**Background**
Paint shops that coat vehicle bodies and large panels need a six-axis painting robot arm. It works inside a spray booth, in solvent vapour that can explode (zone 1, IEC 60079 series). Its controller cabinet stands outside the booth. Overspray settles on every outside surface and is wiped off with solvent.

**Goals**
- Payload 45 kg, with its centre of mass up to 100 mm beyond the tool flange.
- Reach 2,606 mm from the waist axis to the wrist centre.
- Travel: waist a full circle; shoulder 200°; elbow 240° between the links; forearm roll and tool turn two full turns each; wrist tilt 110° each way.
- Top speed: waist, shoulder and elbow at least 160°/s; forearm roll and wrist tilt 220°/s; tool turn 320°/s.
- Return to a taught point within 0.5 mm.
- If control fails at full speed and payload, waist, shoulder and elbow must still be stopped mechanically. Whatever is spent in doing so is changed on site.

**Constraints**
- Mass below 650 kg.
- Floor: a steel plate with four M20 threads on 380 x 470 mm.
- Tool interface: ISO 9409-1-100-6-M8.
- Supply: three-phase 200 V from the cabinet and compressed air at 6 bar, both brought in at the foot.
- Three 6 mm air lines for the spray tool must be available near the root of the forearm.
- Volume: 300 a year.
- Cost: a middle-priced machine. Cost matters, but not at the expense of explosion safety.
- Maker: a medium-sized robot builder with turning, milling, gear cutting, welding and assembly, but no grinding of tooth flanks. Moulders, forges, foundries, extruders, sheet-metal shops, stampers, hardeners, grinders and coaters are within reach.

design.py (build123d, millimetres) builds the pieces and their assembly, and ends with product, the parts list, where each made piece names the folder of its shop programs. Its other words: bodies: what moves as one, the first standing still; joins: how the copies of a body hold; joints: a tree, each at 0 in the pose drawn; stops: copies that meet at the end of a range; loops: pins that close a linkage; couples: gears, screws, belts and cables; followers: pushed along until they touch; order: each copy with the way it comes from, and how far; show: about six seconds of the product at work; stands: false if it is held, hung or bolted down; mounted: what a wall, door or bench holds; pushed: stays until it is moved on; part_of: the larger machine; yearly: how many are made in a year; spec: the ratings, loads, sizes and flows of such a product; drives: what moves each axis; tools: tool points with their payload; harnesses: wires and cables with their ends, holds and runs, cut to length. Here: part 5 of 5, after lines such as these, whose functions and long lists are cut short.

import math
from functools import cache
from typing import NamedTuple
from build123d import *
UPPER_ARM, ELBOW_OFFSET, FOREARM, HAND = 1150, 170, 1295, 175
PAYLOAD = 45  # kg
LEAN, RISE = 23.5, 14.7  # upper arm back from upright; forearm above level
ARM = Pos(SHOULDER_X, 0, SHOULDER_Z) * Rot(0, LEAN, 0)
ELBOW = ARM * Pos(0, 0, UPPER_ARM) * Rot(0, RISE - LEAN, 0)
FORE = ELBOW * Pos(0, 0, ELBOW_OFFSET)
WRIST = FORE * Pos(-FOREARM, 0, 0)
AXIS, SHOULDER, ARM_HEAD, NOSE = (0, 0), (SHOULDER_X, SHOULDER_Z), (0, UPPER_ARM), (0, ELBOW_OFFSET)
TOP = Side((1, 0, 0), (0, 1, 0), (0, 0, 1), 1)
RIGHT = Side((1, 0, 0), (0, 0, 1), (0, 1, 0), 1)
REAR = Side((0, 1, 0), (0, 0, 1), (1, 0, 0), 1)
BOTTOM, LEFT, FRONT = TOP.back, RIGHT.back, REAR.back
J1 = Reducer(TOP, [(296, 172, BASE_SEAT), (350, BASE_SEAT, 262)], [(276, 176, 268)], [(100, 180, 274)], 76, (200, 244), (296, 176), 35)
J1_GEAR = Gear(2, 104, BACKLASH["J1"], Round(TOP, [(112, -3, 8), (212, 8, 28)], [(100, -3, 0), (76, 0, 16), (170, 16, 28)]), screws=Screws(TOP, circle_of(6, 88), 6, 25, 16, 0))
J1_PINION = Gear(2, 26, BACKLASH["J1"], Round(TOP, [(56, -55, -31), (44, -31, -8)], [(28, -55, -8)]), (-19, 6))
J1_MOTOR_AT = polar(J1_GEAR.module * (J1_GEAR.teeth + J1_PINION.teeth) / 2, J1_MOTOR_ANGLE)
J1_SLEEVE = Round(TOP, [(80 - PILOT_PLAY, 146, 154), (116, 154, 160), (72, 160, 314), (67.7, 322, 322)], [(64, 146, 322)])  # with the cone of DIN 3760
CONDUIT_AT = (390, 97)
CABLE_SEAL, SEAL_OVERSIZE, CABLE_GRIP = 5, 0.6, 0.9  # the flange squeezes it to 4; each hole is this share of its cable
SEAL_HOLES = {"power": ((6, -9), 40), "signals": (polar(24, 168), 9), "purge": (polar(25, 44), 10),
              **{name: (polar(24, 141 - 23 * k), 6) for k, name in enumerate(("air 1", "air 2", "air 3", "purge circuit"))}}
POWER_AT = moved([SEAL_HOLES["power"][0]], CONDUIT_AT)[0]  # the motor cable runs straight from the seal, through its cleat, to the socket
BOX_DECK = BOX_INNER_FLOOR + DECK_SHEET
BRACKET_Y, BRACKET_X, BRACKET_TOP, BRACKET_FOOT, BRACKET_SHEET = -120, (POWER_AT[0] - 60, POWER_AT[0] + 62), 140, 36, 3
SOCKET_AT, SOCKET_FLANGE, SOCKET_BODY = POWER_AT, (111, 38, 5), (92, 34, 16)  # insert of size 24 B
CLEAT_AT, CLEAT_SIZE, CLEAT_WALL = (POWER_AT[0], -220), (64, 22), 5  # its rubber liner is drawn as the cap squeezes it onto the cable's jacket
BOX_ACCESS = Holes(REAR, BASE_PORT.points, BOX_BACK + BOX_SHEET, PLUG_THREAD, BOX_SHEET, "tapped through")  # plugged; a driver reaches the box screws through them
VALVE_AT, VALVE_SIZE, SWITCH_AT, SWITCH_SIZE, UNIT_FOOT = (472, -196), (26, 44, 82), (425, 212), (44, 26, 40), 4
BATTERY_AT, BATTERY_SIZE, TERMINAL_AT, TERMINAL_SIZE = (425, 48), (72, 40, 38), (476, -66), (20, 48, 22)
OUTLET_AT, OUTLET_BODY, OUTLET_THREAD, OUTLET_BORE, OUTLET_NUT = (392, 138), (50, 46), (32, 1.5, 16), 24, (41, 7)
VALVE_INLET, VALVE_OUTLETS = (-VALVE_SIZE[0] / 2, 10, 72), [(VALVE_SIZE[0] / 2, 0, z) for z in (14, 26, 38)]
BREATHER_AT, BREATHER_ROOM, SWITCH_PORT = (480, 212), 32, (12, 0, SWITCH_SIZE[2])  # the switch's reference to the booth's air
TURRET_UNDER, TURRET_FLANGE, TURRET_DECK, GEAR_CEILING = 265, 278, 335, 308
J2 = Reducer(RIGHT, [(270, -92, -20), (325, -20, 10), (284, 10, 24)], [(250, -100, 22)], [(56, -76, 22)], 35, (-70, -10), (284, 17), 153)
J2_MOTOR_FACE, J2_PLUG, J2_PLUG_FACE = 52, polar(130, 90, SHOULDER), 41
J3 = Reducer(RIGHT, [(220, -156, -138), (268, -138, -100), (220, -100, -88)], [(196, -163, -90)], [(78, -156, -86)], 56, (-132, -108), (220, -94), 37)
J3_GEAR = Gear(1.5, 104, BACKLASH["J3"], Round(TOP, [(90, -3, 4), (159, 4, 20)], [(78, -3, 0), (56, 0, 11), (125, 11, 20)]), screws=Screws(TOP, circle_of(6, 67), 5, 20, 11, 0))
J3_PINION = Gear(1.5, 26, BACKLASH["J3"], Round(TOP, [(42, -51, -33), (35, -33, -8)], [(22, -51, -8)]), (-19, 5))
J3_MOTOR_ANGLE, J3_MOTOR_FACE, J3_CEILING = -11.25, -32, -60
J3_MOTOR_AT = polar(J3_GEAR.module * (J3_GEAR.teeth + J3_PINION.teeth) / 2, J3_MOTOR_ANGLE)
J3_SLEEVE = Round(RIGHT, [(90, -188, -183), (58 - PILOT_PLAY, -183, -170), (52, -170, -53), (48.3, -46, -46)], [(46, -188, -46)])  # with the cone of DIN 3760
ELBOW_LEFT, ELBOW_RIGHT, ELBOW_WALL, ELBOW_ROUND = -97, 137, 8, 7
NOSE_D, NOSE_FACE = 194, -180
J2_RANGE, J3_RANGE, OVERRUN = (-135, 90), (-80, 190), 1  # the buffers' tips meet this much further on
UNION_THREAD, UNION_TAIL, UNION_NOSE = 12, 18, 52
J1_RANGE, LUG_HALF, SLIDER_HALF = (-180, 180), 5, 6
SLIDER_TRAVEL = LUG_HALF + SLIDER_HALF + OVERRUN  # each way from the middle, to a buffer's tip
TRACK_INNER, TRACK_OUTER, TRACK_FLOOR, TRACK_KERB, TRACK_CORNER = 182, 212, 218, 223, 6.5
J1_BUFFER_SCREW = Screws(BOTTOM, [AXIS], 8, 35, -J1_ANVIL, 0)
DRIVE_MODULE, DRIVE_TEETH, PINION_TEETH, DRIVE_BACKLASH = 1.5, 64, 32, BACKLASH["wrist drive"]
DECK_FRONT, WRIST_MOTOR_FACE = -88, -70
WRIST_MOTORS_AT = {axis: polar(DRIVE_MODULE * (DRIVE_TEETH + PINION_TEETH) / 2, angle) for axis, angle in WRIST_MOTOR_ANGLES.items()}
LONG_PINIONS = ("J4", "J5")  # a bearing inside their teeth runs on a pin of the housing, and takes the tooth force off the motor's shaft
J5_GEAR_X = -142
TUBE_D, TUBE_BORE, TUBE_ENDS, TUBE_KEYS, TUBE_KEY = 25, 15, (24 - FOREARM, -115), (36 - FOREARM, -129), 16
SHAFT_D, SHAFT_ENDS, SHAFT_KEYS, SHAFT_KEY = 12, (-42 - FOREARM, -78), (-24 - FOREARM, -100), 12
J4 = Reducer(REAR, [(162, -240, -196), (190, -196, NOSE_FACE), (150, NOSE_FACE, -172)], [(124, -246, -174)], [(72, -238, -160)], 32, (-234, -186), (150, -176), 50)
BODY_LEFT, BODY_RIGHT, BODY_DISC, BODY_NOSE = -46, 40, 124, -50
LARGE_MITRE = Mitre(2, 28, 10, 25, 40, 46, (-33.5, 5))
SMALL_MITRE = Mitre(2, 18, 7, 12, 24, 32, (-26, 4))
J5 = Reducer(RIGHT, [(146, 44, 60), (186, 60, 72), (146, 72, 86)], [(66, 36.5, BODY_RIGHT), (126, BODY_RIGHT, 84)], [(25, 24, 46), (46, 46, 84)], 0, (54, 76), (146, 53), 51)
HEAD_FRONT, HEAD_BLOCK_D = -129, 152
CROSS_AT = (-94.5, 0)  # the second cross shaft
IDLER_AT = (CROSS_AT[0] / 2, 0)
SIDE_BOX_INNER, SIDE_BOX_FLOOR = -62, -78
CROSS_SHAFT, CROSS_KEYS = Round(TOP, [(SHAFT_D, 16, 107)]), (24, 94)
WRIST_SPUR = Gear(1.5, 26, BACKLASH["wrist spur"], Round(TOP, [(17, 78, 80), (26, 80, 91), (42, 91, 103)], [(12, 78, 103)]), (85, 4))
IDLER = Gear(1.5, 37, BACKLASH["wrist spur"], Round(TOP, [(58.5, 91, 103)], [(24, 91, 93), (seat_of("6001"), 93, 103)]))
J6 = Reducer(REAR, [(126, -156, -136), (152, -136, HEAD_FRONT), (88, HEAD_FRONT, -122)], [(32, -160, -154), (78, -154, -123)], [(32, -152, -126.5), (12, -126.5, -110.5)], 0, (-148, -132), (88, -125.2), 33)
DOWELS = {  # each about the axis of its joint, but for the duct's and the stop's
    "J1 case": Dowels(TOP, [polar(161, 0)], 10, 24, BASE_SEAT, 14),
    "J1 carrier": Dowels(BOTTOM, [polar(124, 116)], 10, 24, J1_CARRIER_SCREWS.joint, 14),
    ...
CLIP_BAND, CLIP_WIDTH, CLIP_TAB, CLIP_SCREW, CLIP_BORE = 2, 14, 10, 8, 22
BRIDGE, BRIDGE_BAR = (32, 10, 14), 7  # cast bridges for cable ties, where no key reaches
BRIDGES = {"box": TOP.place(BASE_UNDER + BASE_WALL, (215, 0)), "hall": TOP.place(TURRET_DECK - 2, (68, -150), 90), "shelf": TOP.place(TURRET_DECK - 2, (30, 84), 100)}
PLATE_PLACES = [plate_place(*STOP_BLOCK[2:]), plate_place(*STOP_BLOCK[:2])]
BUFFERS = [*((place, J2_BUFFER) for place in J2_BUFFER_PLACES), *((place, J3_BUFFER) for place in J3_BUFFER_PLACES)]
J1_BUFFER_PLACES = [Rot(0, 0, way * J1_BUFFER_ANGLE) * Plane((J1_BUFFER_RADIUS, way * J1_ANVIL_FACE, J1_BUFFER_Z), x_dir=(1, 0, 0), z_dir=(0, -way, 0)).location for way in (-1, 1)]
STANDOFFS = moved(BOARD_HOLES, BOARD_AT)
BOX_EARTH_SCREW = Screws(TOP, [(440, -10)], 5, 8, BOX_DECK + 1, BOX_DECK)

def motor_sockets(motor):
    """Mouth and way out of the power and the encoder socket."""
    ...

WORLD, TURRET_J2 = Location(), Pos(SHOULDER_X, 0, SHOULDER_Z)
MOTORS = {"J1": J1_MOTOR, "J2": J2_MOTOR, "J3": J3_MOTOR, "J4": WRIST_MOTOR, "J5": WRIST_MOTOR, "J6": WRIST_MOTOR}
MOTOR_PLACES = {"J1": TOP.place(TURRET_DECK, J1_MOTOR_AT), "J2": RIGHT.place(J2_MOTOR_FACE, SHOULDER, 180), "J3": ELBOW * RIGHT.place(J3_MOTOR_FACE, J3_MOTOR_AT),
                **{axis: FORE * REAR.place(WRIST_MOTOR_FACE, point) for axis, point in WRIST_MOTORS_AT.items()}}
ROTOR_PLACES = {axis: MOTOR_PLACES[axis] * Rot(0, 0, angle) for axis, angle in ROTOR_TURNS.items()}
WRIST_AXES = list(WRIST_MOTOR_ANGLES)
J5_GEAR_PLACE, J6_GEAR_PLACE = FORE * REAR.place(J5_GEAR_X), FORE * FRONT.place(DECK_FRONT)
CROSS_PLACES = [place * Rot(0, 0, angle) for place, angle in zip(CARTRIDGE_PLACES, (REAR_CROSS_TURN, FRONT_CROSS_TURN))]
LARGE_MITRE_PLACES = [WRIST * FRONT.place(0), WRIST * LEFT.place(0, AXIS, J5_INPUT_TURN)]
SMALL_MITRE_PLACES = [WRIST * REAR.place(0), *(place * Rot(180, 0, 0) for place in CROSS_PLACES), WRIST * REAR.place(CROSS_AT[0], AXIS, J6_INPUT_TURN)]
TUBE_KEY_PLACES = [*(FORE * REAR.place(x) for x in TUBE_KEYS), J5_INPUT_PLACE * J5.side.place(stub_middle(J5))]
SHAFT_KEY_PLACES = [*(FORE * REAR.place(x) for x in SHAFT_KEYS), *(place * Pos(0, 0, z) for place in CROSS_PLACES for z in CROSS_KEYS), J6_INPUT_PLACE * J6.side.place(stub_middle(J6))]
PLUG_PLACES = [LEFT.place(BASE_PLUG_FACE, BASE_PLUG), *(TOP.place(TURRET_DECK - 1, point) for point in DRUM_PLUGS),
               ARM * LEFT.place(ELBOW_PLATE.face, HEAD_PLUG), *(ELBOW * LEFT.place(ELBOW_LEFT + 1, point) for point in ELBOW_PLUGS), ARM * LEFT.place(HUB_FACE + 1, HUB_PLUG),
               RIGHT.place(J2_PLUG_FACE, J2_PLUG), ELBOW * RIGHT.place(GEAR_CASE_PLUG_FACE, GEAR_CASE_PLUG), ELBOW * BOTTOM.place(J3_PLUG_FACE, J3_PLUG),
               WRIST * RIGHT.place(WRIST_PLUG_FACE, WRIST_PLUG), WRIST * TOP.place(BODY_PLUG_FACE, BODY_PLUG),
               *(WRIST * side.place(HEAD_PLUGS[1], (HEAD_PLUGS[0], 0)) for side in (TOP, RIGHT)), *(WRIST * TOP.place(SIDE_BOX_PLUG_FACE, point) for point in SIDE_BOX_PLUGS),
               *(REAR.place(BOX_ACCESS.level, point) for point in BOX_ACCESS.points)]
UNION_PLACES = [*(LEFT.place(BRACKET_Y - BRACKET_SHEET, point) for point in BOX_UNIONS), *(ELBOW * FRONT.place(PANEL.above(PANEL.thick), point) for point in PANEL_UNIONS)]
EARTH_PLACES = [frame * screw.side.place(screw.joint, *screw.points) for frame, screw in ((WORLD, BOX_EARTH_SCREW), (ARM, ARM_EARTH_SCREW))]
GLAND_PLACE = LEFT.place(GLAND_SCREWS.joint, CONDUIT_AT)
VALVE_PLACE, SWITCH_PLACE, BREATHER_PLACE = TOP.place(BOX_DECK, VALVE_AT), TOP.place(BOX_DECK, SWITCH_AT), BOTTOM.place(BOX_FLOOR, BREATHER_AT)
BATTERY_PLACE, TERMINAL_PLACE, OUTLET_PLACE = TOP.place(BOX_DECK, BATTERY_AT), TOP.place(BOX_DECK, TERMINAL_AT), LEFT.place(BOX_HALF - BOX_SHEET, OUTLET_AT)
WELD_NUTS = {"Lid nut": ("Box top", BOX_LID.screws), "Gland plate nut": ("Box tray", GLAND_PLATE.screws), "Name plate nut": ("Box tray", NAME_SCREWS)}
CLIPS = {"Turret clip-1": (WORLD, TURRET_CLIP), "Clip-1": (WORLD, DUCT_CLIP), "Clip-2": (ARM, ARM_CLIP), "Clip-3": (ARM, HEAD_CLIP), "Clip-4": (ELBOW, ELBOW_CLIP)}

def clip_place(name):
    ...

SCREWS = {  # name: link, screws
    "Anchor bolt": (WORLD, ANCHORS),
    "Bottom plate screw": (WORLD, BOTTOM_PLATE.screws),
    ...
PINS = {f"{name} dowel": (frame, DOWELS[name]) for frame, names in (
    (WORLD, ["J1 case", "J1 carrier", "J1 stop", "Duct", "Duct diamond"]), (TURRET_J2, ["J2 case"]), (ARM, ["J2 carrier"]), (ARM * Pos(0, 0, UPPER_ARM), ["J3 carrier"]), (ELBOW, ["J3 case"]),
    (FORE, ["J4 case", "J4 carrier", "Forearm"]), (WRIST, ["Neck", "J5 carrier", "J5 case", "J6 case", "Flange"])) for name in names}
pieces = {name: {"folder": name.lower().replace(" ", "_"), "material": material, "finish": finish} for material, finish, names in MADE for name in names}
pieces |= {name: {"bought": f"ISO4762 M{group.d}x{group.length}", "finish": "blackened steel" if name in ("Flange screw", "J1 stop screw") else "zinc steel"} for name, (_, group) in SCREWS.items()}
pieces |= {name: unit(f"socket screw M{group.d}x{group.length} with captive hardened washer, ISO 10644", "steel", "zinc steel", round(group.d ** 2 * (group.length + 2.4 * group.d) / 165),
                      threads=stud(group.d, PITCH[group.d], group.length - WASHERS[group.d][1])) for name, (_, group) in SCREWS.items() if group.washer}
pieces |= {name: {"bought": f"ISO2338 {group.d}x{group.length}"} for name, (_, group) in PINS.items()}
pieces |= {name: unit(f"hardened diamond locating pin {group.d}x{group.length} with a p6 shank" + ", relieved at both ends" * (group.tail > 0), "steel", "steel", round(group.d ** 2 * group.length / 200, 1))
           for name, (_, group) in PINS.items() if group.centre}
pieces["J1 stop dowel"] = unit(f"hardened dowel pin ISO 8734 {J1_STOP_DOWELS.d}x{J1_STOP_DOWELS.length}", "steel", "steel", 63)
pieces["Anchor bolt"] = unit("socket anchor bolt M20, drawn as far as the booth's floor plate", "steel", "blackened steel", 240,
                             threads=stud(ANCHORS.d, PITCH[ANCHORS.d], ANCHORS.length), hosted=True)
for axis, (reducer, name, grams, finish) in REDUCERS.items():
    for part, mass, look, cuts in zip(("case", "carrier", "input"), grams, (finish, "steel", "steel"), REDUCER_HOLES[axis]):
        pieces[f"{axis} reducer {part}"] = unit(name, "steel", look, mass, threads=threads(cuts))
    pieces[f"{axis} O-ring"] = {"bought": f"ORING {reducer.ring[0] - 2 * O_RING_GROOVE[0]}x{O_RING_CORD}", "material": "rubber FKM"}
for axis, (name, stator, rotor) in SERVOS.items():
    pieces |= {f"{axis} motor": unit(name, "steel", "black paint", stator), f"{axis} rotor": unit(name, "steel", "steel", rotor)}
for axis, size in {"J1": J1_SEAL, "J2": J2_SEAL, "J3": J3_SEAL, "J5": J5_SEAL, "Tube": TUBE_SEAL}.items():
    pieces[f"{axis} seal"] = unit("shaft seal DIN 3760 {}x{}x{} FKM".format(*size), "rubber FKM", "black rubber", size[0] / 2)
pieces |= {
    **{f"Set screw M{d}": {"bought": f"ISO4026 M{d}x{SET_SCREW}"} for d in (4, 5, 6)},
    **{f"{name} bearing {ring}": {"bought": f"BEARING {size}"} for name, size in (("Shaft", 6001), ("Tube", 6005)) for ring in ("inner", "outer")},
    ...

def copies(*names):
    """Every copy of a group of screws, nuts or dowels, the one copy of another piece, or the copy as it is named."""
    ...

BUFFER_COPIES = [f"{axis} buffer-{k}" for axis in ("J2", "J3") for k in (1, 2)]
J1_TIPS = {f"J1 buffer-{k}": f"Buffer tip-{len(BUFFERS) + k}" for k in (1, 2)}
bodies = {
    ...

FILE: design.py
    "flange": copies("Tool flange", "J6 reducer carrier", "Flange screw", "Flange dowel", "Output ring"),
    "J1 slider": copies("J1 stop slider"),
    "J1 input": copies("J1 reducer input", "J1 gear", "J1 gear screw"),
    "J1 rotor": copies("J1 rotor", "J1 pinion", "Set screw M6"),
    "J2 rotor": copies("J2 rotor", "J2 reducer input"),
    "J3 input": copies("J3 reducer input", "J3 gear", "J3 gear screw"),
    "J3 rotor": copies("J3 rotor", "J3 pinion", "Set screw M5-1"),
    "J4 input": copies("J4 reducer input", "J4 gear", "J4 gear screw", "Tube bearing outer-1", "Tube wave spring"),
    **{f"{axis} rotor": copies(f"Wrist rotor-{k + 1}", f"{axis} pinion", f"Set screw M5-{k + 2}", *[f"Shaft bearing outer-{k + 8}"] * (axis in LONG_PINIONS)) for k, axis in enumerate(WRIST_AXES)},
    "J5 gear": copies("J5 gear", "Set screw M5-5"),
    "drive tube": copies("Drive tube", "Shaft steady", "Tube key-1", "Tube key-2", "Tube bearing inner-1", "Tube bearing inner-2", "Tube bearing inner-3", "Needle bush-1", "Needle bush-2",
                         "Needle seal-1", "Needle seal-2", "Tube sleeve-1", "Tube sleeve-2", "Large mitre-1", "Large shim-1", "Set screw M5-6"),
    "J5 input": copies("J5 reducer input", "Tube key-3", "Large mitre-2", "Large shim-2", "Set screw M5-7"),
    "J6 gear": copies("J6 gear", "Set screw M4-1"),
    "drive shaft": copies("Drive shaft", "Shaft key-1", "Shaft key-2", "Shaft bearing inner-1", "Shaft bearing inner-2", "Small mitre-1", "Small shim-1", "Set screw M4-2"),
    "rear cross shaft": copies("Cross shaft-1", "E-clip-1", "Shaft key-3", "Shaft key-4", "Shaft bearing inner-3", "Shaft bearing inner-4", "Small mitre-2", "Small shim-2", "Set screw M4-3"),
    "rear spur": copies("Wrist spur-1", "Set screw M4-6"),
    "idler": copies("Idler", "Shaft bearing outer-7"),
    "front cross shaft": copies("Cross shaft-2", "E-clip-2", "Shaft key-5", "Shaft key-6", "Shaft bearing inner-5", "Shaft bearing inner-6", "Small mitre-3", "Small shim-3", "Set screw M4-4",
                                "Wrist spur-2", "Set screw M4-7"),
    "J6 input": copies("J6 reducer input", "Shaft key-7", "Small mitre-4", "Small shim-4", "Set screw M4-5"),
}


def spot(frame, *point):
    return [round(v, 4) for v in (frame * Pos(*point)).position]


def way(frame, direction):
    return [round(v, 6) for v in (frame * Pos(*direction)).position - frame.position]


def hinge(name, on, moves, frame, side, centre=AXIS, level=0, **more):
    return {"name": name, "type": "hinge", "on": on, "moves": moves, "at": spot(frame, *side.at(level, centre)), "axis": way(frame, side.w), **more}


def others_held(axis):
    return {other: 0 for other in MOTORS if other != axis}


def spindle(name, on, frame, side, centre=AXIS, level=0):
    return hinge(name, on, name, frame, side, centre, level)

# The ranges are the controller's. J1, J2 and J3 have buffers behind them.
joints = [
    hinge("J1", "base", "turret", WORLD, TOP, AXIS, TURRET_UNDER, range=list(J1_RANGE)),
    hinge("J2", "turret", "upper arm", ARM, RIGHT, range=[angle - LEAN for angle in J2_RANGE]),
    hinge("J3", "upper arm", "elbow", ELBOW, RIGHT, range=[angle + LEAN - RISE for angle in J3_RANGE]),
    hinge("J4", "elbow", "forearm", FORE, REAR, AXIS, NOSE_FACE, range=[-400, 400], after=others_held("J4")),
    hinge("J5", "forearm", "head", WRIST, RIGHT, range=[-125, 125], after=others_held("J5")),
    hinge("J6", "head", "flange", WRIST, REAR, AXIS, HEAD_FRONT, range=[-400, 400], after=others_held("J6")),
    hinge("J1 slider", "base", "J1 slider", WORLD, TOP, AXIS, TRACK_FLOOR, range=[-SLIDER_TRAVEL, SLIDER_TRAVEL]),
    spindle("J1 input", "turret", WORLD, TOP, AXIS, TURRET_UNDER),
    spindle("J1 rotor", "turret", WORLD, TOP, J1_MOTOR_AT, TURRET_DECK),
    spindle("J2 rotor", "turret", WORLD, RIGHT, SHOULDER, J2_MOTOR_FACE),
    spindle("J3 input", "elbow", ELBOW, RIGHT, AXIS, ELBOW_LEFT),
    spindle("J3 rotor", "elbow", ELBOW, RIGHT, J3_MOTOR_AT, J3_MOTOR_FACE),
    spindle("J4 input", "elbow", FORE, REAR, AXIS, NOSE_FACE),
    *(spindle(f"{axis} rotor", "elbow", FORE, REAR, point, WRIST_MOTOR_FACE) for axis, point in WRIST_MOTORS_AT.items()),
    spindle("J5 gear", "elbow", FORE, REAR, AXIS, J5_GEAR_X),
    spindle("drive tube", "forearm", WRIST, REAR, AXIS, LARGE_MITRE.mount),
    spindle("J5 input", "forearm", WRIST, RIGHT, AXIS, LARGE_MITRE.mount),
    spindle("J6 gear", "elbow", FORE, REAR, AXIS, DECK_FRONT),
    spindle("drive shaft", "forearm", WRIST, REAR, AXIS, -SMALL_MITRE.mount),
    spindle("rear cross shaft", "forearm", WRIST, RIGHT, AXIS, BODY_LEFT),
    spindle("rear spur", "head", WRIST, RIGHT, AXIS, SIDE_BOX_FLOOR),
    spindle("idler", "head", WRIST, RIGHT, IDLER_AT, SIDE_BOX_FLOOR),
    spindle("front cross shaft", "head", WRIST, RIGHT, CROSS_AT, BODY_LEFT),
    spindle("J6 input", "head", WRIST, REAR, AXIS, HEAD_FRONT),
]
stops = [
    *({"joint": "J1", "at": end + way * OVERRUN, "between": copies("J1 stop slider", tip)} for end, tip, way in zip(J1_RANGE, J1_TIPS.values(), (-1, 1))),
    *({"joint": "J1 slider", "at": way * SLIDER_TRAVEL, "between": copies("J1 stop slider", tip)} for tip, way in zip(J1_TIPS.values(), (-1, 1))),
    {"joint": "J2", "at": J2_RANGE[0] - OVERRUN - LEAN, "between": copies("Buffer tip-1", "Turret")},
    {"joint": "J2", "at": J2_RANGE[1] + OVERRUN - LEAN, "between": copies("Buffer tip-2", "Turret")},
    {"joint": "J3", "at": J3_RANGE[0] - OVERRUN + LEAN - RISE, "between": copies("Stop plate-1", "Buffer tip-3")},
    {"joint": "J3", "at": J3_RANGE[1] + OVERRUN + LEAN - RISE, "between": copies("Stop plate-2", "Buffer tip-4")},
]


def geared(follows, drive, ratio, *between, **more):
    return {"follows": follows, "drive": drive, "ratio": ratio, "between": copies(*between), **more}


couples = [
    geared("J1 input", "J1", J1.ratio, "J1 reducer input", "J1 reducer carrier", unit=True),
    geared("J1 rotor", "J1 input", -J1_GEAR.teeth / J1_PINION.teeth, "J1 pinion", "J1 gear"),
    geared("J2 rotor", "J2", J2.ratio, "J2 reducer input", "J2 reducer carrier", unit=True),
    geared("J3 input", "J3", J3.ratio, "J3 reducer input", "J3 reducer carrier", unit=True),
    geared("J3 rotor", "J3 input", -J3_GEAR.teeth / J3_PINION.teeth, "J3 pinion", "J3 gear"),
    geared("J4 input", "J4", -J4.ratio, "J4 reducer input", "J4 reducer carrier", unit=True),
    geared("J4 rotor", "J4 input", -DRIVE_TEETH / PINION_TEETH, "J4 pinion", "J4 gear"),
    geared("J5 input", "J5", -J5.ratio, "J5 reducer input", "J5 reducer case", unit=True),
    geared("drive tube", "J5 input", -1, "Large mitre-1", "Large mitre-2"),
    geared("J5 rotor", "J5 gear", -DRIVE_TEETH / PINION_TEETH, "J5 pinion", "J5 gear"),
    geared("J6 input", "J6", -J6.ratio, "J6 reducer input", "J6 reducer carrier", unit=True),
    geared("front cross shaft", "J6 input", -1, "Small mitre-3", "Small mitre-4"),
    geared("idler", "front cross shaft", -WRIST_SPUR.teeth / IDLER.teeth, "Idler", "Wrist spur-2"),
    geared("rear spur", "idler", -IDLER.teeth / WRIST_SPUR.teeth, "Wrist spur-1", "Idler"),
    geared("drive shaft", "rear cross shaft", -1, "Small mitre-1", "Small mitre-2"),
    geared("J6 rotor", "J6 gear", -DRIVE_TEETH / PINION_TEETH, "J6 pinion", "J6 gear"),
]

loops = [
    {"between": ["drive tube", "J5 gear"], "at": spot(FORE, TUBE_KEYS[1], TUBE_D / 2, 0), "axis": way(FORE, REAR.w)},
    {"between": ["rear spur", "rear cross shaft"], "at": spot(CROSS_PLACES[0], SHAFT_D / 2, 0, CROSS_KEYS[1]), "axis": way(WRIST, RIGHT.w)},
    {"between": ["drive shaft", "J6 gear"], "at": spot(FORE, SHAFT_KEYS[1], SHAFT_D / 2, 0), "axis": way(FORE, REAR.w)},
]

joins = [
    *([*copies(a, b), "weld"] for a, b in (("Box tray", "Box front"), ("Box tray", "Box back"), ("Box top", "Box tray"), ("Box top", "Box front"), ("Box top", "Box back"))),  # TIG, gas-tight
    ["Box deck-1", "Box tray-1", "weld"], *([nut, *copies(sheet), "weld"] for name, (sheet, _) in WELD_NUTS.items() for nut in copies(name)),
    # The rings of the ball bearings are no true press fits: they are transition fits, with retaining compound. Those that float have none
    *([*copies(a, b), "press"] for a, b in (
        *((f"Standoff-{k + 1}", "Box deck") for k in range(len(STANDOFFS))), ("J1 seal", "Turret"), ("J2 seal", "Upper arm"), ("J3 seal", "Elbow housing"), ("Output ring", "Tool flange"), ("Cable seal", "Gland flange"),
        ("Needle bush-1", "Drive tube"), ("Needle bush-2", "Drive tube"), ("Head bearing outer", "Wrist head"), ("J5 seal", "Wrist head"),
        ("Tube bearing outer-2", "Front collar"), ("Tube bearing outer-3", "Front collar"), *((f"Tube bearing inner-{k}", "Drive tube") for k in (1, 2, 3)),
        *zip((f"Shaft bearing outer-{k}" for k in range(3, 10)), ("Cartridge-1", "Cartridge-1", "Cartridge-2", "Cartridge-2", "Idler", "J4 pinion", "J5 pinion")),
        ("Tube seal-1", "Rear collar"), ("Tube seal-2", "Front collar"), *((f"{name}-{k}", seat) for name, seat in (("Needle seal", "Drive tube"), ("Pinion pin", "Elbow housing")) for k in (1, 2)),
        *zip((f"Shaft bearing inner-{k}" for k in range(1, 7)), ("Drive shaft", "Drive shaft", "Cross shaft-1", "Cross shaft-1", "Cross shaft-2", "Cross shaft-2")))),
    *([pin, *copies(seat), "press"] for seat, names in {
        "Base": ["J1 case"], "Turret": ["J1 carrier", "J2 case", "Duct", "Duct diamond"], "Upper arm": ["J2 carrier", "J3 carrier"], "Elbow housing": ["J3 case", "J4 case"], "Rear collar": ["J4 carrier", "Forearm"],
        "Front collar": ["Neck"], "Wrist body": ["J5 carrier"], "Wrist head": ["J5 case", "J6 case"], "J6 reducer carrier": ["Flange"]}.items() for name in names for pin in copies(f"{name} dowel")),
    ["Shaft steady-1", "Drive tube-1", "glue"], ["J2 sleeve-1", "Duct-1", "glue"], ["Hose clamp-1", "Conduit gland-1", "clamp"],
    *([f"Buffer tip-{k}", cup, "press"] for k, cup in enumerate(BUFFER_COPIES, 1)), *([tip, cup, "press"] for cup, tip in J1_TIPS.items()),
    *([f"{name}-{k}", f"{seat}-1", "glue"] for name, seat in (("Tube sleeve", "Drive tube"), ("J1 grommet", "J1 sleeve"), ("J3 grommet", "J3 sleeve")) for k in (1, 2)),
]


# ---------------------------------------------------------------- order of assembly
def put(names, frame=None, side=None, travel=0):
    step = {"put": names if names[0].startswith("@") else copies(*names)}
    return step | {"from": way(frame, side.out), "travel": travel} if side else step


def led(name, frame, *moves):
    """One copy, on a way of several straight moves."""
    return {"put": copies(name), "path": [way(frame, move) for move in moves]}


def fasten(*names, travel=0):
    return [put([name], SCREWS[name][0], SCREWS[name][1].side, travel or SCREWS[name][1].length + 2) for name in names]


def fasten_sideways(name, centre=AXIS, piece=None, travel=0):
    """Screws that something overhangs: each is brought in from the side."""
    frame, group = SCREWS[name]
    return [led(f"{piece or name}-{k + 1}", frame, group.side.out * (travel or group.length + 2), (group.side.at(0, point) - group.side.at(0, centre)).normalized() * 150) for k, point in enumerate(group.points)]


def pinned(*names):
    return [put([f"{name} dowel"], PINS[f"{name} dowel"][0], DOWELS[name].side, 100) for name in names]


def bench(name, steps, frame, side, travel):
    """Built aside, then fitted as one."""
    return [{"group": name, "steps": steps}, put([f"@{name}"], frame, side, travel)]


def closed(gasket_name, lid, screw, travel=30, washer=None):
    frame, group = SCREWS[screw]
    return [*(put([name], frame, group.side, travel) for name in (f"{gasket_name} gasket", lid, washer) if name), *fasten(screw, travel=travel + group.length)]


def reducer_unit(axis, frame, side):
    return [put([f"{axis} reducer {part}" for part in ("case", "carrier", "input")]), put([f"{axis} O-ring"], frame, side, 30)]


def locked(gear, lock, place, side, travel):
    """A keyed gear, slid on along its own axis, and its set screw."""
    return [put([gear], place, side, travel), put([lock], place, RIGHT, 12)]


def bearing(name, number, frame, side, travel):
    return put([f"{name} bearing inner-{number}", f"{name} bearing outer-{number}"], frame, side, travel)


def servo(axis, piece, number, lock, travel):
    steps = [put([f"{piece} motor-{number}", f"{piece} rotor-{number}"]), *locked(f"{axis} pinion", lock, ROTOR_PLACES[axis], BOTTOM, 60)]
    steps += [bearing("Shaft", number + 7, ROTOR_PLACES[axis], BOTTOM, 15)] * (axis in LONG_PINIONS)
    return [*bench(f"{axis} servo", steps, MOTOR_PLACES[axis], TOP, travel), *fasten(f"{axis} motor screw", travel=travel if axis == "J1" else 0)]


def cartridge(number):
    place, first = CROSS_PLACES[number - 1], 2 * number + 1
    return bench(f"cartridge {number}", [
        put([f"Cartridge-{number}"]), bearing("Shaft", first, place, BOTTOM, 20), bearing("Shaft", first + 1, place, TOP, 20), put([f"Cross shaft-{number}"], place, TOP, 80),
        put([f"Small shim-{number + 1}"], place, BOTTOM, 25), put([f"Shaft key-{first}", f"Shaft key-{first + 1}"], place, REAR, 40),
        *locked(f"Small mitre-{number + 1}", f"Set screw M4-{number + 2}", SMALL_MITRE_PLACES[number], TOP, 30), *locked(f"Wrist spur-{number}", f"Set screw M4-{number + 5}", place, TOP, 40),
        put([f"E-clip-{number}"], place, FRONT, 20),
    ], WRIST, LEFT, 110)


def clipped(name, *moves):
    frame, (side, *_) = CLIPS[name]
    return [led(name, frame, *(moves or [side.out * 300])), put([f"Clip screw-{list(CLIPS).index(name) + 1}"], frame, side, 300)]


def lined(axis, frame, sleeve, side, travel):
    steps = [put([f"{axis} sleeve"]), put([f"{axis} grommet-1"], frame, sleeve.side.back, 20), put([f"{axis} grommet-2"], frame, sleeve.side, 20)]
    return [*bench(f"{axis} sleeve", steps, frame, side, travel), *fasten(f"{axis} sleeve screw")]


def j1_buffer(number):
    place, (cup, tip) = J1_BUFFER_PLACES[number - 1], list(J1_TIPS.items())[number - 1]
    return [*bench(f"J1 buffer {number}", [put([cup]), put([tip], place, TOP, 20)], WORLD, TOP, 40), put([f"J1 buffer screw-{number}"], place, BOTTOM, J1_BUFFER_SCREW.length + 2)]


def unions(first, place):
    return [put([f"Air union-{first + k}" for k in range(3)], place, TOP, 25), put([f"Union nut-{first + k}" for k in range(3)], place, BOTTOM, 25)]


# The base is clamped on a raised stand until the robot is complete; the anchor bolts go in at the booth.
CLEAT_WAY = [(0, 0, 50), (10, 0, 0), (0, 0, 120)]  # past the corner of the lid's opening
order = [
    put(["Base"]), *lined("J1", WORLD, J1_SLEEVE, TOP, 80), *fasten("Base earth screw"), put(["Plug-1"], WORLD, LEFT, 15), *pinned("J1 case", "J1 stop"),
    put(["J1 stop block"], WORLD, TOP, 60), *fasten("J1 stop screw"), *j1_buffer(1), *j1_buffer(2), put(["J1 stop slider"], WORLD, TOP, 40),
    *bench("turret", [
        put(["Turret"]), put(["J1 seal"], WORLD, BOTTOM, 70), *pinned("J1 carrier", "J2 case", "Duct", "Duct diamond"),
        *bench("J1 reducer", [*reducer_unit("J1", WORLD, BOTTOM), put(["J1 gear"], WORLD, TOP, 20), *fasten("J1 gear screw")], WORLD, BOTTOM, 60),
        *fasten("J1 carrier screw", "Horn screw"), put(["Plug-2", "Plug-3"], WORLD, TOP, 15), put(["Plug-8"], WORLD, RIGHT, 55), put(["Purge vent"], WORLD, FRONT, 25),
    ], WORLD, TOP, 180),
    *fasten("J1 case screw"), *clipped("Turret clip-1", (0, 0, 15), (0, 40, 0), (0, 0, 100)),
    *bench("J2 reducer", reducer_unit("J2", WORLD, RIGHT), WORLD, LEFT, 300), *fasten("J2 case screw"),
    put(["J2 motor", "J2 rotor"], WORLD, RIGHT, 240), *fasten("J2 motor screw"),
    *bench("upper arm", [
        put(["Upper arm"]), *pinned("J2 carrier", "J3 carrier"),
        *(put([name], ARM * place, TOP, buffer.length + 20) for k, (cup, (place, buffer)) in enumerate(zip(BUFFER_COPIES, BUFFERS), 1) for name in (cup, f"Buffer screw-{k}", f"Buffer tip-{k}")),
    ], ARM, LEFT, 240),
    *fasten("Hub screw", "Hub bolt"), put(["J2 seal", "Plug-7"], ARM, LEFT, 140),
    *bench("elbow", [
        put(["Elbow housing"]), put(["J3 seal"], ELBOW, LEFT, 80), *pinned("J3 case", "J4 case"), put(["Pinion pin-1", "Pinion pin-2"], FORE, REAR, 450),
        put(["Plug-5", "Plug-6"], ELBOW, LEFT, 15), put(["Plug-9"], ELBOW, RIGHT, 40),
        put(["Plug-10"], ELBOW, BOTTOM, 20), *(put([f"{name}-{k}"], ELBOW * place, TOP, 30) for k, place in enumerate(PLATE_PLACES, 1) for name in ("Stop plate", "Stop plate screw")),
        *bench("J3 reducer", [*reducer_unit("J3", ELBOW, RIGHT), put(["J3 gear"], ELBOW, RIGHT, 20), *fasten("J3 gear screw")], ELBOW, LEFT, 70),
        *fasten("J3 case screw"), *servo("J3", "J3", 1, "Set screw M5-1", 230),
    ], ELBOW, RIGHT, 140),
    *fasten("J3 carrier screw"), *lined("J3", ARM, J3_SLEEVE, LEFT, 215), put(["Earth washer-2"], ARM, LEFT, 100), *fasten("Arm earth screw", travel=100),
    put(["Shaft wave spring"], FORE, FRONT, 120),
    *bench("wrist drive", [  # built upright; each bearing goes on from the near end of its shaft
        *reducer_unit("J4", FORE, REAR), put(["J4 gear"], FORE, REAR, 20), *fasten("J4 gear screw"),
        *bench("rear collar", [put(["Rear collar"]), *pinned("J4 carrier", "Forearm"), put(["Tube seal-1"], FORE, FRONT, 50)], FORE, FRONT, 20), *fasten("Collar screw", travel=70),
        *bench("outer shaft", [
            put(["Drive tube"]), put(["Shaft steady"], FORE, REAR, 600), put(["Tube sleeve-1"], FORE, FRONT, 160), put(["Tube sleeve-2"], FORE, REAR, 160),
            *(put([f"Needle {part}-{k}"], FORE, side, 20) for k, side in ((1, FRONT), (2, REAR)) for part in ("bush", "seal")),
        ], FORE, FRONT, 200),
        put(["Tube wave spring"], FORE, REAR, 50), bearing("Tube", 1, FORE, REAR, 50), put(["Tube key-2"], FORE, RIGHT, 10), *locked("J5 gear", "Set screw M5-5", J5_GEAR_PLACE, TOP, 40),
        *bench("inner shaft", [
            put(["Drive shaft"]), put(["Shaft key-2"], FORE, RIGHT, 10), put(["J6 gear"], FORE, REAR, 45), bearing("Shaft", 1, FORE, REAR, 20), put(["Set screw M4-1"], J6_GEAR_PLACE, RIGHT, 12),
        ], FORE, REAR, 1240),
        put(["Forearm"], FORE, FRONT, 1060), *fasten_sideways("Forearm rear screw"),
        *bench("front collar", [put(["Front collar"]), *pinned("Neck"), bearing("Tube", 3, FORE, REAR, 40), put(["Tube seal-2"], FORE, REAR, 15)], FORE, FRONT, 220),  # a sleeve through its nose pushes on the inner ring
        *fasten_sideways("Forearm front screw"), bearing("Tube", 2, FORE, FRONT, 110), put(["Large shim-1"], FORE, FRONT, 110), put(["Tube key-1"], FORE, RIGHT, 60),
        *locked("Large mitre-1", "Set screw M5-6", LARGE_MITRE_PLACES[0], TOP, 100), put(["Shaft key-1"], FORE, RIGHT, 60),
        # The front bearing is pressed on with the shaft's rear end on the anvil.
        # The small mitre is locked against shim and bearing, which the spring then seats in the wrist body: the shim is picked for that seat's depth.
        put(["Small mitre-1"], FORE, FRONT, 40), put(["Small shim-1"], FORE, FRONT, 20), bearing("Shaft", 2, FORE, FRONT, 20), put(["Set screw M4-2"], SMALL_MITRE_PLACES[0], RIGHT, 12),
    ], FORE, FRONT, 120),
    *fasten("J4 case screw"),
    *(step for k, axis in enumerate(WRIST_AXES) for step in servo(axis, "Wrist", k + 1, f"Set screw M5-{k + 2}", 420)),
    *bench("wrist body", [put(["Wrist body"]), put(["Plug-11"], WRIST, RIGHT, 20), put(["Plug-12"], WRIST, TOP, 40)], WRIST, FRONT, 200), *fasten_sideways("Neck screw"),
    {"group": "wrist head", "steps": [put(["Wrist head"]), bearing("Head", 1, WRIST, RIGHT, 160), put(["J5 seal"], WRIST, RIGHT, 160),
                                      put(["Plug-13", "Plug-15", "Plug-16"], WRIST, TOP, 40), put(["Plug-14"], WRIST, RIGHT, 20)]},
    {"put": ["@wrist head"], "path": [way(WRIST, (0, -1, 0)), way(WRIST, (-170, 0, 0))]}, *pinned("J5 carrier", "J5 case", "J6 case"),
    *bench("J5 reducer", [*reducer_unit("J5", WRIST, LEFT), put(["Large shim-2"], WRIST, LEFT, 30), led("Tube key-3", TUBE_KEY_PLACES[2], (4, 0, 0), (0, 0, -30)),
                          *locked("Large mitre-2", "Set screw M5-7", LARGE_MITRE_PLACES[1], TOP, 30)], WRIST, RIGHT, 70),
    *fasten_sideways("J5 carrier screw"), put(["J5 cap"], WRIST, RIGHT, 25), *fasten("J5 case screw"),
    *cartridge(1), *fasten("Rear cartridge screw"), *cartridge(2), *fasten("Front cartridge screw"), put(["Idler pin"], WRIST, LEFT, 40),
    *bench("idler", [put(["Idler"]), bearing("Shaft", 7, WRIST, LEFT, 15)], WRIST, LEFT, 25), put(["Idler washer"], WRIST, LEFT, 15), *fasten("Idler screw"),
    *closed("Wrist", "Wrist cover", "Wrist cover screw"),
    *bench("J6 reducer", [*reducer_unit("J6", WRIST, REAR), *pinned("Flange"), put(["Small shim-4"], WRIST, REAR, 25), led("Shaft key-7", SHAFT_KEY_PLACES[6], (4, 0, 0), (0, 0, 25)),
                          *locked("Small mitre-4", "Set screw M4-5", SMALL_MITRE_PLACES[3], TOP, 25)], WRIST, FRONT, 30), *fasten("J6 case screw"),
    *bench("tool flange", [put(["Tool flange"]), put(["Output ring"], WRIST, REAR, 25)], WRIST, FRONT, 15), *fasten("Flange screw"),
    put(["Duct gasket"], WORLD, LEFT, 40), *bench("duct", [put(["Duct"]), put(["J2 sleeve"], WORLD, RIGHT, 30)], WORLD, LEFT, 40), *fasten("Duct screw", travel=60),
    put(["Box gasket"], WORLD, REAR, 20),
    *bench("rear box", [
        put(["Box tray"]), put(["Gland plate nut", "Name plate nut"], WORLD, RIGHT, 15),
        *bench("box deck", [put(["Box deck"]), put([f"Standoff-{k + 1}" for k in range(len(STANDOFFS))], WORLD, BOTTOM, 20)], WORLD, TOP, 170),
        put(["Box front"], WORLD, FRONT, 20), put(["Box back"], WORLD, REAR, 20), *bench("box top", [put(["Box top"]), put(["Lid nut"], WORLD, BOTTOM, 15)], WORLD, TOP, 20),
        put(["Breather"], WORLD, BOTTOM, 20), led("Breather nut", WORLD, (0, 0, 25), (-30, 0, 0), (0, 0, 145)), put(["Name plate"], WORLD, LEFT, 10), *fasten("Name plate screw"),
    ], WORLD, REAR, 30),
    *fasten("Box screw", travel=300), put([f"Plug-{len(PLUG_PLACES) - k}" for k in range(len(BOX_ACCESS.points))], WORLD, REAR, 20),
    put(["Encoder board", "Purge valve", "Pressure switch", "Battery pack", "Terminal block", "Earth washer"], WORLD, TOP, 170),
    *fasten("Board screw", "Valve screw", "Switch screw", "Battery screw", "Terminal screw", "Box earth screw", travel=180),
    led("Purge outlet", WORLD, (0, -55, 0), (0, 0, 100)), put(["Outlet nut"], WORLD, RIGHT, 20),
    {"group": "socket bracket", "steps": [put(["Socket bracket"]), put(["Power socket"], WORLD, RIGHT, 25), *fasten("Socket screw"), *unions(1, UNION_PLACES[0])]},
    {"put": ["@socket bracket"], "path": [[0, 0, 30], [27, 0, 0], [0, 0, 140]]}, *fasten("Bracket screw", travel=180), led("Cleat saddle", WORLD, *CLEAT_WAY),
    *closed("Gland", "Gland plate", "Gland plate screw"),
    *bench("conduit", [put(["Gland flange", "Conduit gland", "Conduit", "Hose clamp"]), put(["Cable seal"], WORLD, RIGHT, 10)], WORLD, LEFT, 20), *fasten_sideways("Gland screw", CONDUIT_AT),
    *clipped("Clip-1"), *clipped("Clip-2"), *clipped("Clip-3"), *clipped("Clip-4", (-60, 0, 0), (0, 0, -22), (-160, 0, 0)),
    led("Cleat cap", WORLD, *CLEAT_WAY), *fasten("Cleat screw", travel=180),
    *servo("J1", "J1", 1, "Set screw M6", 570), put(["Panel gasket"], ELBOW, FRONT, 20), *bench("fitting panel", [put(["Fitting panel"]), *unions(4, UNION_PLACES[3])], ELBOW, FRONT, 30), *fasten("Panel screw"),
    *closed("Bottom", "Bottom plate", "Bottom plate screw"), *closed("Box lid", "Box lid", "Box lid screw"), *closed("J2 hood", "J2 hood", "J2 hood screw", 210, "Contact washer M6-2"),
    *closed("J1 hood", "J1 hood", "J1 hood screw", 200, "Contact washer M6-1"), *closed("Hood plate", "Hood plate", "Hood plate screw", 10), *closed("Duct lid", "Duct lid", "Duct lid screw", 35, "Contact washer M5-1"),
    *closed("Access", "Access plate", "Access plate screw"), *closed("Elbow plate", "Elbow plate", "Elbow plate screw"), *fasten("Elbow plate bolt"), put(["Plug-4"], ARM, LEFT, 15),
    *closed("J3 hood", "J3 hood", "J3 hood screw", 50, "Contact washer M5-2"), *closed("Elbow hood", "Elbow hood", "Elbow hood screw", 100, "Contact washer M5-3"),
    *fasten_sideways("Anchor bolt", piece="Anchor washer", travel=170), *fasten_sideways("Anchor bolt", travel=170),
]

# ---------------------------------------------------------------- wiring
# The cabinet stands outside the booth; its cables come up the conduit to the power socket, to J7 of the encoder board and to the blue terminal block.
# Rail     source in the cabinet              volts   amps                      reaches
# motors   six servo amplifiers               200 AC  J1 19, J2 45, J3 18,      power socket, three phases and earth in PTFE to each motor; AWG10 on 40 A poles to J1
#                                                     J4-J6 4.8 (rms, rated)    and J3, twice that to J2, AWG18 on 10 A poles to J4-J6
# brakes   one brake output for each axis     24 DC   J1-J3 1, J4-J6 0.4        power socket, two wires to each motor
# encoders servo card, on once purged         24 DC   0.15, fused at 0.5        the board's 5 V converter, J1-J6, two screened cables to each encoder
# backup   battery pack in the box            3.6 DC  0.0004, for five years    board J8 (or J9), 470 ohm for each encoder, and the same cables
# purge    purge controller, through barriers 12 DC   0.035                     a blue cable and terminals of their own; valve, pressure switch, flow switch
# Rated torque is held without end, up to the speed at which a motor gives its rated power. Top speed under load and the peaks, up to three times these amps,
# last for seconds; the amplifiers watch the heat, and a breaker in the cabinet guards the supply.
# Box, base and upper arm have earth screws; turret and elbow are earthed by their motors. Each hood has a contact washer on a bare land; the plates' screws bear on bare rims.
# Nothing live goes past the elbow: forearm and wrist shed their charge through the reducers' preloaded bearings. All screens end on the board, which its screws bond to the box.
# The purge time counts only while the flow switch is closed. The stop buttons, the booth's gate and the pressure switch drop the contactors of motors and encoders, and the brakes close.
ENCODER_NETS = ["+5V", "GND", "{}_VBAT", "{}_DATA_P", "{}_DATA_N", "SCREEN"]
CABINET_NETS = ["24V_IN", *map(ENCODER_NETS[3].format, MOTORS), "SCREEN", "GND", *map(ENCODER_NETS[4].format, MOTORS), "SCREEN"]
ENCODER_CORES = [("red", 0.09), ("black", 0.09), ("orange", 0.001), ("white", 0.02), ("blue", 0.02), ("grey", 0)]  # the last is the screen's drain wire, sleeved
# Each encoder has two thin cables, for supply and for data, which bear 600 degrees of twist a metre: kind, diameter, pins. Their drain wires are spliced into one lead.
ENCODER_CABLES = [("3x0.14 screened torsion robot cable", 3, (1, 2, 3, 6)), ("1x2x0.14 screened twisted-pair torsion robot cable", 2.9, (4, 5, 6))]
TORQUE_CONSTANT = 0.66  # N m an ampere, of a 200 V winding for 5000 rpm
MOTOR_WIRES = {  # plug; wires to a phase and their gauge; the motor's torque; gauge and amps of the brake
    "J1": ("Powerpole 2x3", 1, 10, 12.6, 18, 1), "J2": ("Powerpole 2x5", 2, 10, 30, 18, 1), "J3": ("Powerpole 2x3", 1, 10, 12, 18, 1),
    **{axis: ("Mini-Fit 2x3", 1, 18, 3.2, 22, 0.4) for axis in WRIST_AXES},
}
MOTOR_TAILS = {"J1": (66, 72), "J2": (105, 100), "J3": (110, 90), "J4": (85, 80), "J5": (155, 130), "J6": (200, 185)}  # free lengths to the power and encoder plugs
X, Y, Z = REAR.w, RIGHT.w, TOP.w
HOSE, SUPPLY_HOSE, CONDUIT_STUB = {"kind": "PU hose 6x4", "d": 6}, {"kind": "PU hose 10x7", "d": SEAL_HOLES["purge"][1]}, 48
PURGE_CORES = [("VALVE_12V", "red", 0.035), ("VALVE_0V", "black", 0.035), ("PRESSURE_A", "brown", 0.01), ("PRESSURE_B", "white", 0.01), ("FLOW_A", "yellow", 0.01), ("FLOW_B", "grey", 0.01)]


def mouth(copy, plug, frame, point, out, **more):
    return {"on": copy, "by": plug, "at": spot(frame, *point), "out": way(frame, out), "row": way(frame, X), **more}


def clip_hold(name):
    radius = CLIPS[name][1][4] / 2
    return {"by": name, "at": spot(clip_place(name), -CLIP_TAB - radius, 0, CLIP_BAND + radius), "along": way(clip_place(name), Y)}


def tie_hold(name, casting_copy, bundle):
    return {"tie": casting_copy, "at": spot(BRIDGES[name], 0, 0, BRIDGE[2] + bundle / 2), "along": way(BRIDGES[name], X)}


def breakout(frame, point, along):
    return {"at": spot(frame, *point), "along": way(frame, along)}


def from_conduit(name, hole, end, run, cable, **holds):
    """A cable or hose that comes up the conduit: the seal grips it and keeps the purge air in."""
    point = SEAL_HOLES[hole][0]
    return {"name": name, "after": "Clip screw-5", "ends": {"box": end, "conduit": {"by": "open", "at": spot(GLAND_PLACE, *point, CABLE_SEAL / 2 + CONDUIT_STUB), "out": Y}},
            "holds": {"seal": {"by": "Cable seal-1", "at": spot(GLAND_PLACE, *point, CABLE_SEAL / 2), "along": Y}, **holds},
            "runs": [["box", *run, "seal", CONDUIT_STUB, "conduit"]], "cables": [{**cable, "from": "box", "to": "conduit"}]}


def terminals(row, first, count):
    """Poles of the blue terminal block: row -1 is the cabinet's side, and 1 the robot's."""
    pitch = TERMINAL_SIZE[1] / len(PURGE_CORES)
    return mouth("Terminal block-1", "ferrule", TERMINAL_PLACE, (5 * row, pitch * (first + (count - len(PURGE_CORES)) / 2), TERMINAL_SIZE[2]), Z, pitch=pitch) | {"row": Y}


def purge_lead(name, first, end, run):
    return {"name": name, "after": "Bracket screw-1", "ends": {"block": terminals(1, first, 2), "unit": end}, "runs": [{"via": ["unit", *run, "block"], "cover": "blue sleeve"}],
            "wires": [[net, f"block.{pin}", f"unit.{pin}", f"0.5 mm2 {colour}", amps] for pin, (net, colour, amps) in enumerate(PURGE_CORES[first:first + 2], 1)]}


def blows(body, frame, point, back):
    return {"by": "open", "body": body, "at": spot(frame, *point), "out": way(frame, back)}


def tied(*via):
    return {"via": list(via), "cover": "ties"}


def past(frame, *points):
    return [spot(frame, *point) for point in points]

ends = {"power": mouth("Power socket-1", "heavy-duty 42", RIGHT.place(BRACKET_Y, SOCKET_AT), (0, 0, SOCKET_BODY[2]), Z, amps=40),
        "earth": {"on": "Box earth screw-1", "by": "ring M5", "at": [*BOX_EARTH_SCREW.points[0], BOX_DECK], "out": tuple(FRONT.out), "row": Z},
        "arm earth": {"on": "Arm earth screw-1", "by": "ring M5", "at": spot(EARTH_PLACES[1], 0, 0, 0), "out": way(ARM, Z), "row": tuple(LEFT.out)}}
# The power socket: poles 1 to 16 bear 40 A, and 17 to 40 bear 10 A; 41 and 42 are the frame's earth contacts, which make first.
heavy_poles, light_poles = iter(range(1, 17)), iter(range(17, 41))
wires, cables = [["PE", "power.41", "earth.1", "10 mm2 green-yellow flex 600 V", 0], ["PE", "power.42", "arm earth.1", "AWG14 green-yellow flex 600 V", 0]], []
cabinet_cores = [["PE", "41", "41", "green-yellow 10 mm2", 0], ["PE", "42", "42", "green-yellow 2.5 mm2", 0]]
for k, (axis, (plug, count, gauge, torque, brake_gauge, brake_amps)) in enumerate(MOTOR_WIRES.items()):
    motor, sockets = f"Wrist motor-{k - 2}" if axis in WRIST_AXES else f"{axis} motor-1", motor_sockets(MOTORS[axis])
    marked, amps = f"marker sleeve {axis} and its cut length", round(torque / TORQUE_CONSTANT / count, 1)
    ends |= {f"{axis} power": mouth(motor, plug, MOTOR_PLACES[axis], *sockets["power"], keyed=marked),
             f"{axis} encoder": mouth(motor, "Micro-Fit 2x3", MOTOR_PLACES[axis], *sockets["encoder"], keyed=marked),
             f"{axis} board": {"board": "Encoder board-1", "ref": axis, "keyed": marked}}
    leads = [*((f"{axis}_{phase}", f"AWG{gauge} {colour} PTFE flex 600 V", amps) for phase, colour in zip("UVW", ("brown", "black", "grey"))), ("PE", f"AWG{gauge} green-yellow PTFE flex 600 V", 0)] * count
    leads += [(f"{axis}_BRAKE_{pole}", f"AWG{brake_gauge} {colour} flex", brake_amps) for pole, colour in (("24V", "red"), ("0V", "blue"))]
    for pin, (net, size, load) in enumerate(leads, 1):
        poles, mm2 = (heavy_poles, 10) if size.startswith("AWG10") else (light_poles, 1.5)
        pole = str(next(poles))
        wires.append([net, f"power.{pole}", f"{axis} power.{pin}", size, load])
        cabinet_cores.append([net, pole, pole, f"{size.split()[1]} {mm2} mm2", load])
    cables += [{"kind": kind, "d": d, "from": f"{axis} board", "to": f"{axis} encoder", "cores": [[ENCODER_NETS[pin - 1].format(axis), str(pin), str(pin), *ENCODER_CORES[pin - 1]] for pin in pins]}
               for kind, d, pins in ENCODER_CABLES]
for name in ("J1 power", "J1 encoder"):  # this motor goes in after the harness, which is tied through its opening
    ends[name]["after"] = "J1 motor screw-1"
ends |= {f"air {k}": mouth(f"Air union-{k}", "fitting", place, (0, 0, -UNION_TAIL), (0, 0, -1)) for k, place in enumerate(UNION_PLACES, 1)}
ends |= {f"valve {k}": mouth("Purge valve-1", "fitting", VALVE_PLACE, point, X) | {"row": Y} for k, point in enumerate(VALVE_OUTLETS, 1)}
ends |= {"purge 1": blows("turret", MOTOR_PLACES["J1"], (-54, 54, 215), BOTTOM.out), "purge 2": blows("turret", WORLD, (-72, 215, 462), LEFT.out), "purge 3": blows("elbow", ELBOW, (150, 95, 200), BOTTOM.out)}
cables += [{**HOSE, "from": start, "to": end} for k in (1, 2, 3) for start, end in ((f"air {k}", f"air {k + 3}"), (f"valve {k}", f"purge {k}"))]

harnesses = [{
    "name": "Arm", "after": "Clip screw-5", "ends": ends, "wires": wires, "cables": cables,
    "holds": {
        "turret": clip_hold("Turret clip-1"), "duct": clip_hold("Clip-1"), "arm foot": clip_hold("Clip-2"), "arm head": clip_hold("Clip-3"), "elbow": clip_hold("Clip-4"),
        "box": tie_hold("box", "Base-1", 26), "hall": tie_hold("hall", "Turret-1", 24), "shelf": tie_hold("shelf", "Turret-1", 18),
        "board": breakout(WORLD, (415, 40, 115), Y), "supply air": breakout(WORLD, (345, 14, 100), X), "valve": breakout(WORLD, (530, -130, 68), Y),
        "arm": breakout(ARM, (0, -190, 270), Z),
        "J1": breakout(MOTOR_PLACES["J1"], (0, -77, 80), Z), "J2": breakout(WORLD, (-128, 92, 456), Y), "J3": breakout(ELBOW, (40, 12, 72), X),
        "wrist": breakout(ELBOW, (172, 75, 125), Z), "panel": breakout(ELBOW, (-70, 60, -28), X),
    },
    # Across J1, J2 and J3 wires and hoses lie loose and greased, so that each twists by itself over its whole free length.
    # The clips are closed with each joint in the middle of its range: J3 then twists 135 each way, and J1 180.
    # At J1 the runs hang down the axis nearly to the base's floor, over 310: under 600 degrees a metre, which shears the plain hoses by 3%.
    "runs": [
        tied("power", 220, "box"), ["power", 75, "earth"], tied("board", 230, "box"), ["supply air", 150, "box"],
        tied("valve", 300, [515, -35, 70], [450, 8, 70], "supply air"), *([f"valve {k}", 92, "valve"] for k in (1, 2, 3)),
        *([f"{axis} board", 114, "board"] for axis in MOTORS), *([f"air {k}", length, [372, 8, 104], "supply air"] for k, length in enumerate((145, 152, 166), 1)),
        ["box", 560, *past(WORLD, (105, -2, 36), (46, -4, 42), (21, -4, 90), (20, -4, 160), (20, -4, 310), (32, -12, 354)), "turret"], ["turret", 95, "J1"],
        ["box", 597, *past(WORLD, (100, 20, 36), (30, 22, 44), (0, 19, 95), (-2, 16, 160), (-4, 14, 305), (6, 34, 364)), "shelf"], tied("shelf", 325, *past(WORLD, (-10, 122, 355), (-85, 70, 362), (-108, 50, 400), (-114, 54, 435)), "J2"),
        ["box", 671, *past(WORLD, (100, -24, 38), (28, -26, 46), (-5, -18, 100), (-7, -12, 160), (-7, -12, 310), (5, -32, 364), (40, -70, 370)), "hall"], tied("hall", 240, *past(WORLD, (75, -220, 364), (45, -275, 385)), "duct"),
        ["duct", 455, *past(WORLD, (-100, -277, 515), (-152, -238, 562)), *past(ARM, (0, -186, 55)), "arm foot"],
        tied("arm foot", 82, "arm"), ["arm", 115, "arm earth"], {"via": ["arm", 808, *past(ARM, (0, -195, 600)), "arm head"], "cover": "braid"},
        ["arm head", 700, *past(ARM, (-62, -222, 1135), (-55, -226, 1195), (-5, -228, 1218), (22, -226, 1185), (4, -205, 1154), (0, -180, 1150), (0, -50, 1150)), "elbow"],
        ["shelf", 235, [44, 125, 385], "purge 1"], ["J2", 145, "purge 2"], ["wrist", 85, "purge 3"],
        tied("elbow", 205, *past(ELBOW, (-5, 112, 40), (-5, 70, 76)), "J3"), tied("elbow", 285, *past(ELBOW, (10, 115, 40), (70, 114, 80), (140, 95, 82)), "wrist"),
        ["elbow", 130, *past(ELBOW, (-22, 108, -12)), "panel"],
        *(["wrist" if axis in WRIST_AXES else axis, length, f"{axis} {kind}"] for axis in MOTORS for kind, length in zip(("power", "encoder"), MOTOR_TAILS[axis])),
        *(["panel", length, f"air {k}"] for k, length in enumerate((135, 95, 86), 4)),
    ],
}, {
    "name": "Battery", "after": "Bracket screw-1",
    "ends": {"board": {"board": "Encoder board-1", "ref": "J8"}, "pack": mouth("Battery pack-1", "lead", BATTERY_PLACE, (BATTERY_SIZE[0] / 2, 0, 28), X) | {"row": Y}},
    "runs": [["pack", 120, "board"]],
    "wires": [["CELL_1", "board.1", "pack.1", "0.34 mm2 red", 0.001], ["GND", "board.2", "pack.2", "0.34 mm2 black", 0.001]],
}, {
    "name": "Reference air", "after": "Bracket screw-1",
    "ends": {"switch": mouth("Pressure switch-1", "fitting", SWITCH_PLACE, SWITCH_PORT, Z), "breather": mouth("Breather-1", "fitting", BREATHER_PLACE, (0, 0, -UNION_TAIL), BOTTOM.out)},
    "runs": [["switch", 105, "breather"]],
    "cables": [{**HOSE, "from": "switch", "to": "breather"}],
}]
harnesses += [
    from_conduit("Cabinet power", "power", mouth("Power socket-1", "heavy-duty 42", LEFT.place(BRACKET_Y, SOCKET_AT), (0, 0, SOCKET_BODY[2]), Z, amps=40, fitted_in_place=True), [24, "cleat", 62],
                 {"kind": "17x10 + 1x2.5 + 24x1.5 screened hybrid motor and brake cable 600 V", "d": SEAL_HOLES["power"][1], "cores": cabinet_cores},
                 cleat={"by": "Cleat cap-1", "at": [*CLEAT_AT, POWER_AT[1]], "along": Y, "after": "Cleat screw-1"}),
    from_conduit("Cabinet signals", "signals", {"board": "Encoder board-1", "ref": "J7", "fitted_in_place": True}, [530, [400, 120, 150], [352, 30, 168], [342, -110, 160], [348, -200, 118]],
                 {"kind": "8x2x0.25 screened twisted-pair cable", "d": SEAL_HOLES["signals"][1],
                  "cores": [[net, str(pin), str(pin), "white", 0.15 if net in ("24V_IN", "GND") else 0.02] for pin, net in enumerate(CABINET_NETS, 1)]}),
    from_conduit("Purge circuit", "purge circuit", terminals(-1, 0, len(PURGE_CORES)), [285, [474, -110, 135], [450, -195, 135]],
                 {"kind": "3x2x0.5 blue screened cable", "d": SEAL_HOLES["purge circuit"][1], "cores": [[net, str(pin), str(pin), *core] for pin, (net, *core) in enumerate(PURGE_CORES, 1)]}),
    purge_lead("Purge valve", 0, mouth("Purge valve-1", "lead", VALVE_PLACE, (5, 10, VALVE_SIZE[2]), Z), [155]),
    purge_lead("Pressure switch", 2, mouth("Pressure switch-1", "lead", SWITCH_PLACE, (0, 0, SWITCH_SIZE[2]), Z), [425, [490, 170, 125], [535, 60, 60], [525, -40, 90]]),
    purge_lead("Flow switch", 4, mouth("Purge outlet-1", "lead", OUTLET_PLACE, (OUTLET_BODY[0] / 2, 0, 30), X) | {"row": Y}, [440, [510, 205, 130], [545, 70, 60], [520, -20, 90]]),
    from_conduit("Purge air", "purge", mouth("Purge valve-1", "fitting", VALVE_PLACE, VALVE_INLET, FRONT.out) | {"row": Y}, [128, [411, -222, 118]], SUPPLY_HOSE),
    *(from_conduit(f"Tool air {k}", f"air {k}", mouth(f"Air union-{k}", "fitting", place, (0, 0, UNION_NOSE), Z), [length], HOSE) for k, (place, length) in enumerate(zip(UNION_PLACES, (115, 115, 128)), 1)),
]

product = {
    "name": "Six-axis painting robot",
    "yearly": 300,
    "pieces": pieces,
    "bodies": bodies,
    "joins": joins,
    "joints": joints,
    "stops": stops,
    "followers": [{"joint": "J1 slider", "between": copies("J1 stop slider", "Turret"), "pushed": True}],
    "couples": couples,
    "loops": loops,
    # Rated: the lesser of motor torque x ratio x 0.7 to 0.85 and the reducer's rating. Peak: the amplifier's limit, within what the reducer bears.
    # The J6 motor turns with J5 as well as with J4
    "drives": [
        {"joint": "J1", "by": ["J1 motor-1", "J1 rotor-1"], "rated": 1400, "peak": 4200, "speed": 180, "brake": True},
        {"joint": "J2", "by": ["J2 motor-1", "J2 rotor-1"], "rated": 3700, "peak": 7800, "speed": 180, "brake": True},
        {"joint": "J3", "by": ["J3 motor-1", "J3 rotor-1"], "rated": 1400, "peak": 2450, "speed": 180, "brake": True},
        {"joint": "J4", "by": ["Wrist motor-1", "Wrist rotor-1"], "rated": 230, "peak": 500, "speed": 250, "brake": True},
        {"joint": "J5", "by": ["Wrist motor-2", "Wrist rotor-2"], "rated": 225, "peak": 500, "speed": 250, "brake": True, "with": "J4"},
        {"joint": "J6", "by": ["Wrist motor-3", "Wrist rotor-3"], "rated": 145, "peak": 245, "speed": 360, "brake": True, "with": "J4"},
    ],
    "tools": [{"on": "Tool flange-1", "at": spot(WRIST, -HAND, 0, 0), "payload_kg": PAYLOAD}],
    "harnesses": harnesses,
    "order": order,
    "show": [{"move": dict(zip(MOTORS, angles)), "seconds": seconds} for angles, seconds in (
        ((-35, -45, 35, 70, -40, -70), 1.5), ((35, -45, 35, 70, 40, 20), 1.5), ((35, -70, 25, 0, 65, 90), 1), ((-35, -70, 25, -60, -62, 0), 1.5), ((0, 0, 0, 0, 0, 0), 1.5))],
    "stands": False,
    "mounted": copies("Base"),
    "part_of": "paint booth",  # a machine of its own; only the threads of its anchor bolts belong to the booth
    "spec": {
        "grams": 590000, "volts": 200, "mates": [["Tool flange-1", "PCD 100"]],
        "loads": [{"on": "Tool flange-1", "newtons": 2 * 9.81 * PAYLOAD, "way": [0, 0, -1], "at": spot(WRIST, -HAND, 0, 0)}],  # the payload, speeded up by 1 g
        "flows": [{"of": "air", "bar": 0.01, "in": ends["purge 3"]["at"], "out": spot(OUTLET_PLACE, 0, 0, 8), "bore": 12}],
    },
}
